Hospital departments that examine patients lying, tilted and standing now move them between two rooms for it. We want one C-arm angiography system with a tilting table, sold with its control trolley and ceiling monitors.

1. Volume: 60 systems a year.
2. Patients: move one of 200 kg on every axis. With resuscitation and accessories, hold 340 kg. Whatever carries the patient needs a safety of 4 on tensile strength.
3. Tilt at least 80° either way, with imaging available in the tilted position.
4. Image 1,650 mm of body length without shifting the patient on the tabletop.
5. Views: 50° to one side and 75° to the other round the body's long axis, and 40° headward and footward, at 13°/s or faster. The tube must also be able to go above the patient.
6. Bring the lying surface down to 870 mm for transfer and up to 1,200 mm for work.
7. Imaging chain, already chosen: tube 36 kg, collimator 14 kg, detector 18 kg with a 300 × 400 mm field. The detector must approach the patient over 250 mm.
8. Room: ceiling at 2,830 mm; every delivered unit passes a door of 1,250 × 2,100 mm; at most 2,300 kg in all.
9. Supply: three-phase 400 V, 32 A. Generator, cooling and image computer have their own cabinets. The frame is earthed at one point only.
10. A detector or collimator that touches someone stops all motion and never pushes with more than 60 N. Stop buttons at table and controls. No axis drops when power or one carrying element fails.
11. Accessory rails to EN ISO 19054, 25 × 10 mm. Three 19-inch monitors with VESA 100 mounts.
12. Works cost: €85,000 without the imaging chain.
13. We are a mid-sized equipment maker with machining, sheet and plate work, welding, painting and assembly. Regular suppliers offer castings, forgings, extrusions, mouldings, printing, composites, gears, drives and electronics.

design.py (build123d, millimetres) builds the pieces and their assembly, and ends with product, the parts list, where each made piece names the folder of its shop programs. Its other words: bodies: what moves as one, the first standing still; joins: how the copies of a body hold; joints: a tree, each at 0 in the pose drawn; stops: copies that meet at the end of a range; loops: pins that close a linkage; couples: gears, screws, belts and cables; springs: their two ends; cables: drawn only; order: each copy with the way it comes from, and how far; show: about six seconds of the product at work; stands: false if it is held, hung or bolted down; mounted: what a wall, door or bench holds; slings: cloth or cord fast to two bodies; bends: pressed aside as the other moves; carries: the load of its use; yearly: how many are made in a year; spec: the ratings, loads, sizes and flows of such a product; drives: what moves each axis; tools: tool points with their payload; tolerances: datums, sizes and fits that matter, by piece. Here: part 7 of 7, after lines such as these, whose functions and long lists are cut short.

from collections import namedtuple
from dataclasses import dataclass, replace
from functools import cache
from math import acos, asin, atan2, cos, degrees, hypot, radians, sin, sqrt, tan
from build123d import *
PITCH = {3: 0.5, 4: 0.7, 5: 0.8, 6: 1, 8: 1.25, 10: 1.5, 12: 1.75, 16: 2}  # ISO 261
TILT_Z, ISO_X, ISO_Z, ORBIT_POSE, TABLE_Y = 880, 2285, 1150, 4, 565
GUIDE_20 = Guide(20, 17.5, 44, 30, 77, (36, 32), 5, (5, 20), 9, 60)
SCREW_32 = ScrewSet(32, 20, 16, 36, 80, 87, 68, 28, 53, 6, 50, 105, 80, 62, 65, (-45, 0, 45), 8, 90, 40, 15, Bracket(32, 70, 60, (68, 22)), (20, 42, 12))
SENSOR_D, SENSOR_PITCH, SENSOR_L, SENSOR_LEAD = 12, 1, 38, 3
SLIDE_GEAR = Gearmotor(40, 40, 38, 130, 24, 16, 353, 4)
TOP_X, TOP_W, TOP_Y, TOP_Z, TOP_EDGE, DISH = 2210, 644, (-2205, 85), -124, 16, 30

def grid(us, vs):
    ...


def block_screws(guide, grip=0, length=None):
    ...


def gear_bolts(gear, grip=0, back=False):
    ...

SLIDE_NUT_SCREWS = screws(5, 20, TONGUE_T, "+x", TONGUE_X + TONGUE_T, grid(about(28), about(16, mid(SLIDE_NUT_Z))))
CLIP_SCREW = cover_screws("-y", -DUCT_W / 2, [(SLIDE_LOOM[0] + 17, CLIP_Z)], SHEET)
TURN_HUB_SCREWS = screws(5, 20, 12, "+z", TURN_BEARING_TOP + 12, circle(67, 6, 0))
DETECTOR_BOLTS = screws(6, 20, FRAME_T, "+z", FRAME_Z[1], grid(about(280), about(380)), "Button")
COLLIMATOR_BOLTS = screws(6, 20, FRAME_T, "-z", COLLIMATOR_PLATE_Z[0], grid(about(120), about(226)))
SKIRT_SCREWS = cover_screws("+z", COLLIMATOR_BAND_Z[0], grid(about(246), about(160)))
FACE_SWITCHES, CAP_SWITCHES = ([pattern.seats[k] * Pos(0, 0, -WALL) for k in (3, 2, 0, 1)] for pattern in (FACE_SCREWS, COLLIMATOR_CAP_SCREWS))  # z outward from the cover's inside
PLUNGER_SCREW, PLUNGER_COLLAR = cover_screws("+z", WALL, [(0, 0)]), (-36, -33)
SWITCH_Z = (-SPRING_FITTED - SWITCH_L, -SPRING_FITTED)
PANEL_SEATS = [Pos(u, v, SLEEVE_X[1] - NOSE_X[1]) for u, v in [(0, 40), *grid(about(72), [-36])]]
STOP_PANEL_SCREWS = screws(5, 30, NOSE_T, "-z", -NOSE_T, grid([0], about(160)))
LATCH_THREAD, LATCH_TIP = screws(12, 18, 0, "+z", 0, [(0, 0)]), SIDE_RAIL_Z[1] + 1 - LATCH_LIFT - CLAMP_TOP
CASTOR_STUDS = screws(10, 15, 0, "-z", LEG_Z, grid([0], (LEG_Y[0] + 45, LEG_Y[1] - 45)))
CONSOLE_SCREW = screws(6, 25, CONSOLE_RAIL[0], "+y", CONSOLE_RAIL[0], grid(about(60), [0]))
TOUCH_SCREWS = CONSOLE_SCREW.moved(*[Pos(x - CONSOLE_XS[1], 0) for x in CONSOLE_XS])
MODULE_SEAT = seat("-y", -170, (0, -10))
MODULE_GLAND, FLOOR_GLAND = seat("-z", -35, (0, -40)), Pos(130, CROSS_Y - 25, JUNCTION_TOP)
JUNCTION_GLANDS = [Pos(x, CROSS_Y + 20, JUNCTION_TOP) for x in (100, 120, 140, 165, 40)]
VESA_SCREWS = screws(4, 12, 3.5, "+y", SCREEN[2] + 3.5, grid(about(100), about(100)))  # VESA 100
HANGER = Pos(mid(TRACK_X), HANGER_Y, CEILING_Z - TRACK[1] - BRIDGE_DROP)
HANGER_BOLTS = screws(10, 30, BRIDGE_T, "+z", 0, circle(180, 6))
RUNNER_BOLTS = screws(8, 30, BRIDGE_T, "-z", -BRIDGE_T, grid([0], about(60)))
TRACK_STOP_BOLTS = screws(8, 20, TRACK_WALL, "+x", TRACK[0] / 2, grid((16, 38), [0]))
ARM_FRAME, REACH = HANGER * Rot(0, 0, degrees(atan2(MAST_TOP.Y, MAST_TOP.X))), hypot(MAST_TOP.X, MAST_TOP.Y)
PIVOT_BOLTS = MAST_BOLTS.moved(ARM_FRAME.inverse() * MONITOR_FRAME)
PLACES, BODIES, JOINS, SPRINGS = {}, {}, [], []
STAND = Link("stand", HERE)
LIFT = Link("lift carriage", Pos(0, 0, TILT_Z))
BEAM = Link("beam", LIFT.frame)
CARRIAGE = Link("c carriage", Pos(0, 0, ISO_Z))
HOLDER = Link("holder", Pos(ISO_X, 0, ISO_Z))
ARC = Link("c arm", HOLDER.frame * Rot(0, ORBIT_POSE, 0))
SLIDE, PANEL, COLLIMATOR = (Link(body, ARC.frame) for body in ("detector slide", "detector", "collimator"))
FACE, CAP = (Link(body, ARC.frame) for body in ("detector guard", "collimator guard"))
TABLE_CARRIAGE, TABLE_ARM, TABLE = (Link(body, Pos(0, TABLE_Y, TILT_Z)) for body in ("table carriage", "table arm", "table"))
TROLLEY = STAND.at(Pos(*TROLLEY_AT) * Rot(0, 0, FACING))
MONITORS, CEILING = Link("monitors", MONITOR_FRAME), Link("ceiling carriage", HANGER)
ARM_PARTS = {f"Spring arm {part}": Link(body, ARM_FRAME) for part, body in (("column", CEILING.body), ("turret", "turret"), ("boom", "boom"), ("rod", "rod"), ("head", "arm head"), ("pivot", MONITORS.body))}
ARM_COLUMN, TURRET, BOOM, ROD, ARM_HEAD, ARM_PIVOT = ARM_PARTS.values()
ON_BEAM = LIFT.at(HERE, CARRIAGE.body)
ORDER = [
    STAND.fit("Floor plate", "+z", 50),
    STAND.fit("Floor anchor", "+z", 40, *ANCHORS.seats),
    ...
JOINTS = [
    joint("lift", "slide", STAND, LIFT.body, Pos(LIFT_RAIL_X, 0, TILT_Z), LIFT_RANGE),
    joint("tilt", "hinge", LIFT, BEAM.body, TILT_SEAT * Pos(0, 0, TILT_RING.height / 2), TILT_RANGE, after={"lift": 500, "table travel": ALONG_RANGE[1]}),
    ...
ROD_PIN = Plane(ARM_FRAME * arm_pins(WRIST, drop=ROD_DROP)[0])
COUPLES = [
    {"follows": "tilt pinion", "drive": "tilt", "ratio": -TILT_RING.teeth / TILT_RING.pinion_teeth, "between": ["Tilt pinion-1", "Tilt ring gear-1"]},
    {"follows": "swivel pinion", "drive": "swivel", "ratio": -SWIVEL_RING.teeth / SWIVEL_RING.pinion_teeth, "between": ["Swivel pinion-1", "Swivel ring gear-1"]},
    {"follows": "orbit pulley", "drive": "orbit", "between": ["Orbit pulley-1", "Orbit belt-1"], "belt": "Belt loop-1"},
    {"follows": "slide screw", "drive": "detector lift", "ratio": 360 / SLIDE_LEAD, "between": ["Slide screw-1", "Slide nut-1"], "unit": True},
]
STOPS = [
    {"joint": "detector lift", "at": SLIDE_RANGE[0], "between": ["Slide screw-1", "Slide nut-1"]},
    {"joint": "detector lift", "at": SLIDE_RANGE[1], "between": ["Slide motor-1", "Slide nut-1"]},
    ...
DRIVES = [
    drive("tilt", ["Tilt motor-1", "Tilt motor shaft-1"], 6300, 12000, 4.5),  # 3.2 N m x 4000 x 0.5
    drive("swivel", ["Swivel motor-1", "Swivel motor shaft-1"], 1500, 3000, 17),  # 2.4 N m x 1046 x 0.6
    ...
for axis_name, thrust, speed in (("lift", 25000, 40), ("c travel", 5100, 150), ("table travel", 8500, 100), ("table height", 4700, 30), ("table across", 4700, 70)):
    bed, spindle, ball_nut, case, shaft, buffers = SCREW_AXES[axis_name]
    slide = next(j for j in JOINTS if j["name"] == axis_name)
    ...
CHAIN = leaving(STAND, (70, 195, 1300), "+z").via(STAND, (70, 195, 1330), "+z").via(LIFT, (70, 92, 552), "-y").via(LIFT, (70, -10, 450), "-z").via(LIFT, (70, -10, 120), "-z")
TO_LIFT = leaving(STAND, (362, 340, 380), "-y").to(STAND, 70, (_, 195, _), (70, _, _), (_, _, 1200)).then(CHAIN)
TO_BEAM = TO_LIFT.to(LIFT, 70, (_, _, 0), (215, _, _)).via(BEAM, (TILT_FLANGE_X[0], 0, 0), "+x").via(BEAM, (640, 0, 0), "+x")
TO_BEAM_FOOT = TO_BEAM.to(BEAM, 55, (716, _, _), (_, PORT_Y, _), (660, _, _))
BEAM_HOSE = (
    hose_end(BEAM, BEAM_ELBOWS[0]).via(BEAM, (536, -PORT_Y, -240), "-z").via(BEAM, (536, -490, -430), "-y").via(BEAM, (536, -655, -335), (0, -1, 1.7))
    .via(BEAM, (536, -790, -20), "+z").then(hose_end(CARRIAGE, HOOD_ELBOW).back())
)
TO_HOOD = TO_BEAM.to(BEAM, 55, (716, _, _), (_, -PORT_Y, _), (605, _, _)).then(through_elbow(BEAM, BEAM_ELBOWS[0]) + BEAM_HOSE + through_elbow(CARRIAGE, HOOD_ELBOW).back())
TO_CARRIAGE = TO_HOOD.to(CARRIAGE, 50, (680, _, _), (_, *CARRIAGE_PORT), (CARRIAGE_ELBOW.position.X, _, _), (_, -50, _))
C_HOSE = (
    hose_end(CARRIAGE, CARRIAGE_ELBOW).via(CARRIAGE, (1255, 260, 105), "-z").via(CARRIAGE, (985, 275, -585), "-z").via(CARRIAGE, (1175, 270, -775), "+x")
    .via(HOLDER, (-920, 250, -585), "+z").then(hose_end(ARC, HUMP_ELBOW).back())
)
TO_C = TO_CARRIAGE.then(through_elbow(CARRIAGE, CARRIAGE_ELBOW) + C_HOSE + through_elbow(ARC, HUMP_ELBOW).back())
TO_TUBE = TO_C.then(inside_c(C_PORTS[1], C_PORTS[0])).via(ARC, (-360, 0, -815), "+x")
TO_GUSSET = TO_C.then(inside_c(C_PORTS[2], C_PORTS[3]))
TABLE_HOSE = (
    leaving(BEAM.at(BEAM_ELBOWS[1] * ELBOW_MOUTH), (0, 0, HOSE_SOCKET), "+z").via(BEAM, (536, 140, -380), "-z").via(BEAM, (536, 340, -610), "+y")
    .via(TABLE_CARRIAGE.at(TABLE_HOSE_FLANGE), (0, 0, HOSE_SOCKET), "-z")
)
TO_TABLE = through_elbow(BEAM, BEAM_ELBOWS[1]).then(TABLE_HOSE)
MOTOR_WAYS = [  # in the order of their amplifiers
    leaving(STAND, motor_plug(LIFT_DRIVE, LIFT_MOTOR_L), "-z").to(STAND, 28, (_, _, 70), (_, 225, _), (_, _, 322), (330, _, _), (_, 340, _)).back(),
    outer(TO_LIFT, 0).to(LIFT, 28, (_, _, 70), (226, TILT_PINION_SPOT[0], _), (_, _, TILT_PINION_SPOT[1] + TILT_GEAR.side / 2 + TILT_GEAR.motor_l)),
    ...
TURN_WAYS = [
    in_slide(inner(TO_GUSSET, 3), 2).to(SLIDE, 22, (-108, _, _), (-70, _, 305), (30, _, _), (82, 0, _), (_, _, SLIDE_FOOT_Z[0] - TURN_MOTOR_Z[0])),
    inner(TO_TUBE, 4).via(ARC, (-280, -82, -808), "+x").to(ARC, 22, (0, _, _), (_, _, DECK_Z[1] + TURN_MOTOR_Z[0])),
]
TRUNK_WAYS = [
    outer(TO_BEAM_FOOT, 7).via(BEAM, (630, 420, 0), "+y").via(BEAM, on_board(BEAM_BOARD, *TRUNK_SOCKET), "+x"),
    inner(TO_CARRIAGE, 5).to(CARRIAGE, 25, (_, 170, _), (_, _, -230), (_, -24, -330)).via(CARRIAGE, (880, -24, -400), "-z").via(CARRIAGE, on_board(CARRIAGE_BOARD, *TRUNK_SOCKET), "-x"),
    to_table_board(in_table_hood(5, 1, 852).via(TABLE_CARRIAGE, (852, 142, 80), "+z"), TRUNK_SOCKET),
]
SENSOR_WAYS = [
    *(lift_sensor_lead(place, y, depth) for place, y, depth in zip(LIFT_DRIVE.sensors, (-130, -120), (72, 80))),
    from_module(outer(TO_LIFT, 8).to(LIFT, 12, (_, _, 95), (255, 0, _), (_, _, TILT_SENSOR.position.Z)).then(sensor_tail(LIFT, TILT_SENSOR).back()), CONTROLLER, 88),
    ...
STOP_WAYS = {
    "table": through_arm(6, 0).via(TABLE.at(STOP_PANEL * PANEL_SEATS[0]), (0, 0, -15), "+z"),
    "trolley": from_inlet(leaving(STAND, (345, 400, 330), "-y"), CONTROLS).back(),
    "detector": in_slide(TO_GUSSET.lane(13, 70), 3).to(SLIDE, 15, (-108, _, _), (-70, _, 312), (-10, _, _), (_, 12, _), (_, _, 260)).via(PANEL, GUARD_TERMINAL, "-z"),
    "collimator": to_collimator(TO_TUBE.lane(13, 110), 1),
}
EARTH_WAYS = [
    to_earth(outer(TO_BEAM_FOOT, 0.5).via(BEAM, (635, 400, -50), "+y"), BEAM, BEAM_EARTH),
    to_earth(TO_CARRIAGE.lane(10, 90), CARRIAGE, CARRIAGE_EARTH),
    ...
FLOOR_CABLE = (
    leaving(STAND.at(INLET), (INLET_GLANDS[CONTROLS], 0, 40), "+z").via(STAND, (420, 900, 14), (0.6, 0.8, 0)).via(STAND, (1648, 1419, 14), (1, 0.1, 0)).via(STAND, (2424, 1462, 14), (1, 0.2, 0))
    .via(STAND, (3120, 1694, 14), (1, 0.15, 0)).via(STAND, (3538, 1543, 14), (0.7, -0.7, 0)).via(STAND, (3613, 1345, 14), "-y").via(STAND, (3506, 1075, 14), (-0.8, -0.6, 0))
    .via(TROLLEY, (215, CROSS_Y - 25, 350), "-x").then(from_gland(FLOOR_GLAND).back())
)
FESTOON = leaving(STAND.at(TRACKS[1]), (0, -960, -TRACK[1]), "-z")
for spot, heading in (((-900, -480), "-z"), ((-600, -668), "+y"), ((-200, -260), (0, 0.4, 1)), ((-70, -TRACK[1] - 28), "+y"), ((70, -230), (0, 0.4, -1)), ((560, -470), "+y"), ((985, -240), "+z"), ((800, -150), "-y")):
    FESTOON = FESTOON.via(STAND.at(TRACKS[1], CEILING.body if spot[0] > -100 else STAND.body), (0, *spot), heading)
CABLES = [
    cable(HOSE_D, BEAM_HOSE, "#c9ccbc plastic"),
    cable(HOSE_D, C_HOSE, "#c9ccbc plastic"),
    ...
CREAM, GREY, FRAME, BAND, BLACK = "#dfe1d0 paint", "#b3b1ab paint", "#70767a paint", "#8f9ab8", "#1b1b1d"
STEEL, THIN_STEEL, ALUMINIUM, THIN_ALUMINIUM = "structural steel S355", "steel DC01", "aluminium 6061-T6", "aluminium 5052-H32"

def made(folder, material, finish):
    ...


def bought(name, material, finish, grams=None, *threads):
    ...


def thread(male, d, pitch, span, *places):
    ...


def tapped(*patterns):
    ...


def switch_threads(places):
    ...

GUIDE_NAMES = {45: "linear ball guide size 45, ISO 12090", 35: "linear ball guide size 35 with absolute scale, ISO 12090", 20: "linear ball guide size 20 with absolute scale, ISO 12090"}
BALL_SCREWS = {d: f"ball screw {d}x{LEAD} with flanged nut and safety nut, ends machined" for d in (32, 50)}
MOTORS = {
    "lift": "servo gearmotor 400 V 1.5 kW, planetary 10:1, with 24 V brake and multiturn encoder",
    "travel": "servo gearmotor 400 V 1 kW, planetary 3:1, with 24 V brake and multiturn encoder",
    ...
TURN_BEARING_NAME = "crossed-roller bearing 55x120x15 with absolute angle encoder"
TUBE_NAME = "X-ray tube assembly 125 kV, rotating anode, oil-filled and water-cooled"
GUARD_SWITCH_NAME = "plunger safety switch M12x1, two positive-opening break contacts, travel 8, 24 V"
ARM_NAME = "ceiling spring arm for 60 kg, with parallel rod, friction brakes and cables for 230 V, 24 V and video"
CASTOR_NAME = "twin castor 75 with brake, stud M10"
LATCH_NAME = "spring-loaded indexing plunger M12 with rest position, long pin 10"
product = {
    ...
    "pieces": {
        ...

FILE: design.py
        "Orbit buffer": bought("self-adhesive rubber buffer 26x12x18, 90 Shore A", "rubber NBR", "black rubber"),
        "Cover bar": made("cover_bar", ALUMINIUM, "aluminium"),
        "Tube cover bar": made("tube_cover_bar", ALUMINIUM, "aluminium"),
        "Tube bridge": made("tube_bridge", STEEL, FRAME),
        "Turn housing": made("turn_housing", ALUMINIUM, "aluminium"),
        "Turn stator": bought(MOTORS["turn"], "steel", "copper", 1400),
        "Turn bearing outer": bought(TURN_BEARING_NAME, "steel", "steel"),
        "Turn bearing inner": bought(TURN_BEARING_NAME, "steel", "steel", None, tapped(TURN_HUB_SCREWS)),
        "Turn hub": made("turn_hub", ALUMINIUM, "aluminium"),
        "Turn rotor": bought(MOTORS["turn"], "steel", "steel", 650),
        "Tube housing": bought(TUBE_NAME, "aluminium", "white paint", 31000),
        "Tube insert": bought(TUBE_NAME, "steel", "copper", 5000),
        "Collimator plate": made("collimator_plate", ALUMINIUM, "aluminium"),
        "Collimator": bought("X-ray collimator with motor-driven lead blades and filters, 24 V", "aluminium", "aluminium", 14000, tapped(COLLIMATOR_BOLTS, SKIRT_SCREWS), switch_threads(CAP_SWITCHES)),
        "Tube cover head": made("tube_cover_head", "ABS V0", GREY),
        "Tube cover foot": made("tube_cover_foot", "ABS V0", GREY),
        "Tube end cap": made("tube_end_cap", "PA12", GREY),
        "Dose meter": bought("dose-area chamber", "PC", BLACK + " plastic", 250),
        "Collimator skirt": made("collimator_skirt", "ABS V0", CREAM),
        "Collimator bumper": bought("pressure-sensitive safety bumper, ISO 13856-3, two break contacts, 24 V, frame 312x292", "foam", BAND + " rubber", 350),
        "Guard switch": bought(GUARD_SWITCH_NAME, "brass", "chrome", 18, thread(True, SENSOR_D, SENSOR_PITCH, SWITCH_Z[::-1])),
        "Guard plunger": bought(GUARD_SWITCH_NAME, "steel", "stainless steel", 12, tapped(PLUNGER_SCREW)),
        "Guard spring": made("guard_spring", "spring steel", "steel"),
        "Collimator cap": made("collimator_cap", "ABS V0", CREAM),
        "Slide foot": made("slide_foot", ALUMINIUM, "aluminium"),
        "Slide spine": made("slide_spine", ALUMINIUM, "aluminium"),
        "Slide rib": made("slide_rib", ALUMINIUM, "aluminium"),
        "Slide rail": bought(GUIDE_NAMES[20], "steel", "steel"),
        "Guide block 20": bought(GUIDE_NAMES[20], "steel", "steel", 300, tapped(block_screws(GUIDE_20))),
        "Slide nut": bought(MOTORS["slide"], "bronze", "bronze", None, tapped(SLIDE_NUT_SCREWS)),
        "Slide screw": bought(MOTORS["slide"], "steel", "steel"),
        "Slide motor": bought(MOTORS["slide"], "aluminium", "black paint", 1100, tapped(gear_bolts(SLIDE_GEAR, back=True))),
        "Tongue": made("tongue", STEEL, FRAME),
        "Tongue rib": made("tongue_rib", STEEL, FRAME),
        "Tongue foot": made("tongue_foot", STEEL, FRAME),
        "Trim weight": made("trim_weight", STEEL, FRAME),
        "Top end cap": made("top_end_cap", "PA12", CREAM),
        "Slide duct": made("slide_duct", THIN_ALUMINIUM, CREAM),
        "Cable clip": bought("cable holder for a loom of 21, with thread M5", "PA6", "black plastic", 6, tapped(CLIP_SCREW)),
        "Slide housing head": made("slide_housing_head", "ABS V0", CREAM),
        "Slide housing foot": made("slide_housing_foot", "ABS V0", CREAM),
        "Slide cover": made("slide_cover", "PA12", CREAM),
        "Detector cover": made("detector_cover", "ABS V0", CREAM),
        "Detector frame": made("detector_frame", ALUMINIUM, "aluminium"),
        "Flat detector": bought("flat X-ray detector 300x400, caesium iodide, 24 V", "aluminium", "aluminium", 18000, tapped(DETECTOR_BOLTS), switch_threads(FACE_SWITCHES)),
        "Detector bumper": bought("pressure-sensitive safety bumper, ISO 13856-3, two break contacts, 24 V, frame 422x532", "foam", BAND + " rubber", 450),
        "Detector face": made("detector_face", "ABS V0", CREAM),
        "Scatter grid": bought("scatter grid 13:1, 70 lines/cm, in a latching frame", "PA6", BLACK + " plastic", 1200),
        "Membrane key": bought("self-adhesive membrane key", "PET", "#1e1c48 plastic", 2),
        "Release key": bought("self-adhesive membrane key, round", "PET", "#1e1c48 plastic", 1),
        "Cable housing head": made("cable_housing_head", "ABS V0", GREY),
        "Cable housing foot": made("cable_housing_foot", "ABS V0", GREY),
        "Table plate": made("table_plate", STEEL, CREAM),
        "Hose flange": bought("flanged conduit holder 34 with strain relief", "PA6", "#c9ccbc plastic", 30),
        "Table rib": made("table_rib", STEEL, CREAM),
        "Table rail bar": made("table_rail_bar", STEEL, CREAM),
        "Table post": made("table_post", STEEL, CREAM),
        "Table rail": bought(GUIDE_NAMES[35], "steel", "steel"),
        "Table height screw": bought(BALL_SCREWS[32], "steel", "steel", None, thread(True, SCREW_32.journal, 1.5, (0, -14))),
        "Table motor": bought(MOTORS["table"], "aluminium", "black paint", 3800),
        "Table motor shaft": bought(MOTORS["table"], "steel", "steel"),
        "Arm plate": made("arm_plate", STEEL, CREAM),
        "Arm root": made("arm_root", STEEL, CREAM),
        "Table arm": made("table_arm", STEEL, CREAM),
        "Upper bellows": bought("pleated way cover of coated cloth 216x15, 14 pleats", "fabric", "#a4a5a6 plastic", 70),
        "Lower bellows": bought("pleated way cover of coated cloth 216x15, 14 pleats", "fabric", "#a4a5a6 plastic", 70),
        "Table hood": made("table_hood", "ABS V0", CREAM),
        "Table hood back": made("table_hood_back", THIN_ALUMINIUM, CREAM),
        "Table across screw": bought(BALL_SCREWS[32], "steel", "steel", None, thread(True, SCREW_32.journal, 1.5, (0, -14))),
        "Arm hood": made("arm_hood", THIN_ALUMINIUM, CREAM),
        "Saddle": made("saddle", ALUMINIUM, BLACK + " paint"),
        "Nose plate": made("nose_plate", ALUMINIUM, "aluminium"),
        "Stop panel": bought("control station housing, three holes M22", "PC-ABS V0", "#e6e4d6 plastic", 350, tapped(STOP_PANEL_SCREWS), thread(False, 22, 1, (0, -20), *PANEL_SEATS)),
        "Sleeve head": made("sleeve_head", "ABS V0", CREAM),
        "Sleeve foot": made("sleeve_foot", "ABS V0", CREAM),
        "Stop button": bought("emergency stop button 40, two break contacts", "PA6", "#8e1712 plastic", 45, thread(True, 22, 1, (0, -15))),
        "Reset button": bought("flush push button 22, one make contact", "PA6", "#e6e4d6 plastic", 20, thread(True, 22, 1, (0, -15))),
        "Panel socket": bought("round panel socket M22", "PA6", "#4a4c48 plastic", 20, thread(True, 22, 1, (0, -15))),
        "Table base": made("table_base", "ABS V0", CREAM),
        "Tabletop": bought("radiolucent tabletop, carbon fibre sandwich, with notched accessory rails", "carbon fibre", BLACK + " plastic", 19000),
        "Footrest clamp inner": made("footrest_clamp_inner", ALUMINIUM, CREAM),
        "Footrest clamp outer": made("footrest_clamp_outer", ALUMINIUM, CREAM),
        "Footrest": made("footrest", ALUMINIUM, "#a9ad9f paint"),
        "Footrest grip": made("footrest_grip", "mild steel S235", BLACK + " paint"),
        "Latch sleeve": bought(LATCH_NAME, "steel", "stainless steel", None, thread(True, 12, PITCH[12], (0, -LATCH_THREAD.length))),
        "Latch pin": bought(LATCH_NAME, "steel", "stainless steel"),
        "Head mattress": made("head_mattress", "foam", "#3a3a3e plastic"),
        "Body mattress": made("body_mattress", "foam", "#3a3a3e plastic"),
        "Foot pad": made("foot_pad", "foam", "#3a3a3e plastic"),
        "Bolster": made("bolster", "foam", "#dfdecb plastic"),
        "Trolley cross": made("trolley_cross", STEEL, CREAM),
        "Trolley leg": made("trolley_leg", STEEL, CREAM),
        "Trolley post": made("trolley_post", STEEL, CREAM),
        "Console rail": made("console_rail", STEEL, CREAM),
        "Push handle": made("push_handle", STEEL, "#b4b9cf paint"),
        "Pedal tray": made("pedal_tray", STEEL, CREAM),
        "Tray cheek": made("tray_cheek", STEEL, CREAM),
        "Castor": bought(CASTOR_NAME, "PA6", "black plastic", 120, thread(True, 10, PITCH[10], (0, -CASTOR_STUDS.length))),
        "Castor wheel": bought(CASTOR_NAME, "PA6", "black plastic", 140),
        "Castor nut": {"bought": "ISO4032 M10"},
        "Leg plug": bought("tube plug 120x40", "HDPE", "black plastic", 40),
        "Junction box": bought("terminal box with field bus coupler, 24 V", "steel", CREAM, 2400, thread(False, 12, 1.5, (0, -10), *JUNCTION_GLANDS), thread(False, 40, 1.5, (0, -10), FLOOR_GLAND)),
        "Socket box": bought("socket box for the hand switch", "ABS", "#dfe1d0 plastic", 90),
        "Foot switch": bought("three-pedal foot switch with hoop, 24 V", "aluminium", "#35322e paint", 3200),
        "Joystick module": bought("joystick module, hold-to-run, 24 V", "PC-ABS V0", "#e6e4d6 plastic", 900, tapped(CONSOLE_SCREW), thread(False, 22, 1, (0, -20), MODULE_SEAT), thread(False, 12, 1.5, (0, -10), MODULE_GLAND)),
        "Touch console": bought("touch console, 24 V", "PC-ABS V0", "#dfe1d0 plastic", 2600, tapped(TOUCH_SCREWS)),
        "Touch screen": bought("cover glass 220x100", "glass", "#85838f plastic", 110),
        "Cable gland": bought("cable gland M12x1.5", "PA6", "#c9ccbc plastic", 4, thread(True, 12, 1.5, (0, -8))),
        "Floor cable gland": bought("cable gland M40x1.5", "PA6", "#5d5b5e plastic", 45, thread(True, 40, 1.5, (0, -8))),
        "Hand switch": bought("exposure hand switch in its holster", "ABS", "#e6e4d6 plastic", 180),
        "Ceiling track": made("ceiling_track", "aluminium 6063-T6", "aluminium"),
        "Ceiling anchor": bought("concrete anchor M10 with nut and washer", "steel", "zinc steel"),
        "Ceiling bridge": made("ceiling_bridge", ALUMINIUM, CREAM),
        "Spring arm column": bought(ARM_NAME, "aluminium", CREAM, 7000, tapped(HANGER_BOLTS.moved(ARM_FRAME.inverse() * HANGER))),
        "Spring arm turret": bought(ARM_NAME, "aluminium", CREAM, 6000),
        "Spring arm boom": bought(ARM_NAME, "aluminium", CREAM, 12000),
        "Spring arm rod": bought(ARM_NAME, "aluminium", CREAM, 1500),
        "Spring arm head": bought(ARM_NAME, "aluminium", CREAM, 4000),
        "Spring arm pivot": bought(ARM_NAME, "aluminium", CREAM, 1500, tapped(PIVOT_BOLTS)),
        "Track runner": bought("ceiling track runner, four wheels and counter-rollers, with friction brake", "steel", "zinc steel", 2200, tapped(RUNNER_BOLTS)),
        "Guided runner": bought("ceiling track runner, four wheels, counter-rollers and side rollers", "steel", "zinc steel", 2200, tapped(RUNNER_BOLTS)),
        "Track stop": bought("ceiling track end stop with rubber buffer", "aluminium", "aluminium", None, tapped(TRACK_STOP_BOLTS)),
        "Monitor mast": made("monitor_mast", STEEL, CREAM),
        "Mast flange": made("mast_flange", STEEL, CREAM),
        "Monitor handle": made("monitor_handle", STEEL, "#b4b9cf paint"),
        "Monitor guard": made("monitor_guard", STEEL, "#b4b9cf paint"),
        "Remote receiver": bought("infrared receiver for the viewing remote control, 24 V", "ABS", "#dfe1d0 plastic", 300),
        "Warning lamp": bought("radiation warning lamp, LED 24 V", "PC", "#d08a3c plastic", 20),
        "Twin carrier": made("twin_carrier", ALUMINIUM, "#a9ad9f paint"),
        "Monitor": bought("medical monitor 19 inch, 230 V 50 W", "PC-ABS V0", "#111114 plastic", 6000, tapped(VESA_SCREWS)),
        "Top carrier": made("top_carrier", ALUMINIUM, "#a9ad9f paint"),

        **{f"{head} screw {size}": {"bought": f"{standard} {size}"} for head, standard in (("Cap", "ISO4762"), ("Button", "ISO7380")) for size in [n.split()[-1] for n in PLACES if n.startswith(head + " screw")]},
        **{name: {"bought": "ISO2338 " + name.split()[-1]} for name in PLACES if name.startswith("Dowel")},
    },
    "bodies": BODIES,
    "joins": JOINS,
    "joints": JOINTS,
    "stops": STOPS,
    "couples": COUPLES,
    "loops": [{"between": [ROD.body, ARM_HEAD.body], "at": list(ROD_PIN.origin), "axis": list(ROD_PIN.z_dir)}],
    "drives": DRIVES,
    "springs": SPRINGS,
    "slings": [["Slot blind-1", STAND.body, LIFT.body], *([name, TABLE_CARRIAGE.body, TABLE_ARM.body] for name in ("Upper bellows-1", "Lower bellows-1"))],
    "bends": [[f"Slot lip-{lip}", f"Shoe rib-{rib}"] for lips, ribs in (((1, 3), (2, 4)), ((2, 4), (1, 3))) for lip, rib in grid(lips, ribs)],
    "cables": CABLES,
    "order": ORDER,
    "tolerances": {"together": [["Screw wall", "Lift drive block"], ["Lift carriage", "Lift nut bracket"], ["Holder base", "Swivel hub"], ["Yoke", "Shoe rib"]]},  # bolted up, then reamed and dowelled
    "tools": [{"on": "Tabletop-1", "at": [TOP_X, -400, TILT_Z + TOP_Z], "payload_kg": 200}],
    "carries": [{"on": ["Tabletop-1"], "newtons": 3340}],
    "show": [
        {"move": {"lift": 150, "table height": 200, "detector lift": 300, "c travel": -450}, "seconds": 1.2},
        {"move": {"orbit": 50, "swivel": 20, "detector turn": 45, "collimator turn": 45, "table across": 60}, "seconds": 1.2},
        {"move": {"orbit": -40, "swivel": -20, "detector turn": -45, "collimator turn": -45, "table across": -40}, "seconds": 1.6},
        {"move": {"orbit": 0, "swivel": 0, "detector turn": 0, "collimator turn": 0, "table across": 0, "lift": 500, "table travel": 400, "c travel": 0}, "seconds": 1.2},
        {"move": {"tilt": -85}, "seconds": 1.6},
        {"move": {"tilt": 0}, "seconds": 1.4},
        {"move": {"lift": 0, "table travel": 0, "table height": 0, "detector lift": 0}, "seconds": 1},
    ],
    "stands": False,
    "mounted": [name for name in BODIES[STAND.body] if name.startswith(("Floor plate", "Floor anchor", "Ceiling track", "Ceiling anchor"))],
    "spec": {
        "grams": 2020000,  # an estimate: 1670 kg of machine, and 350 kg of floor plate, trolley and monitors
        "volts": 400,
    },
}
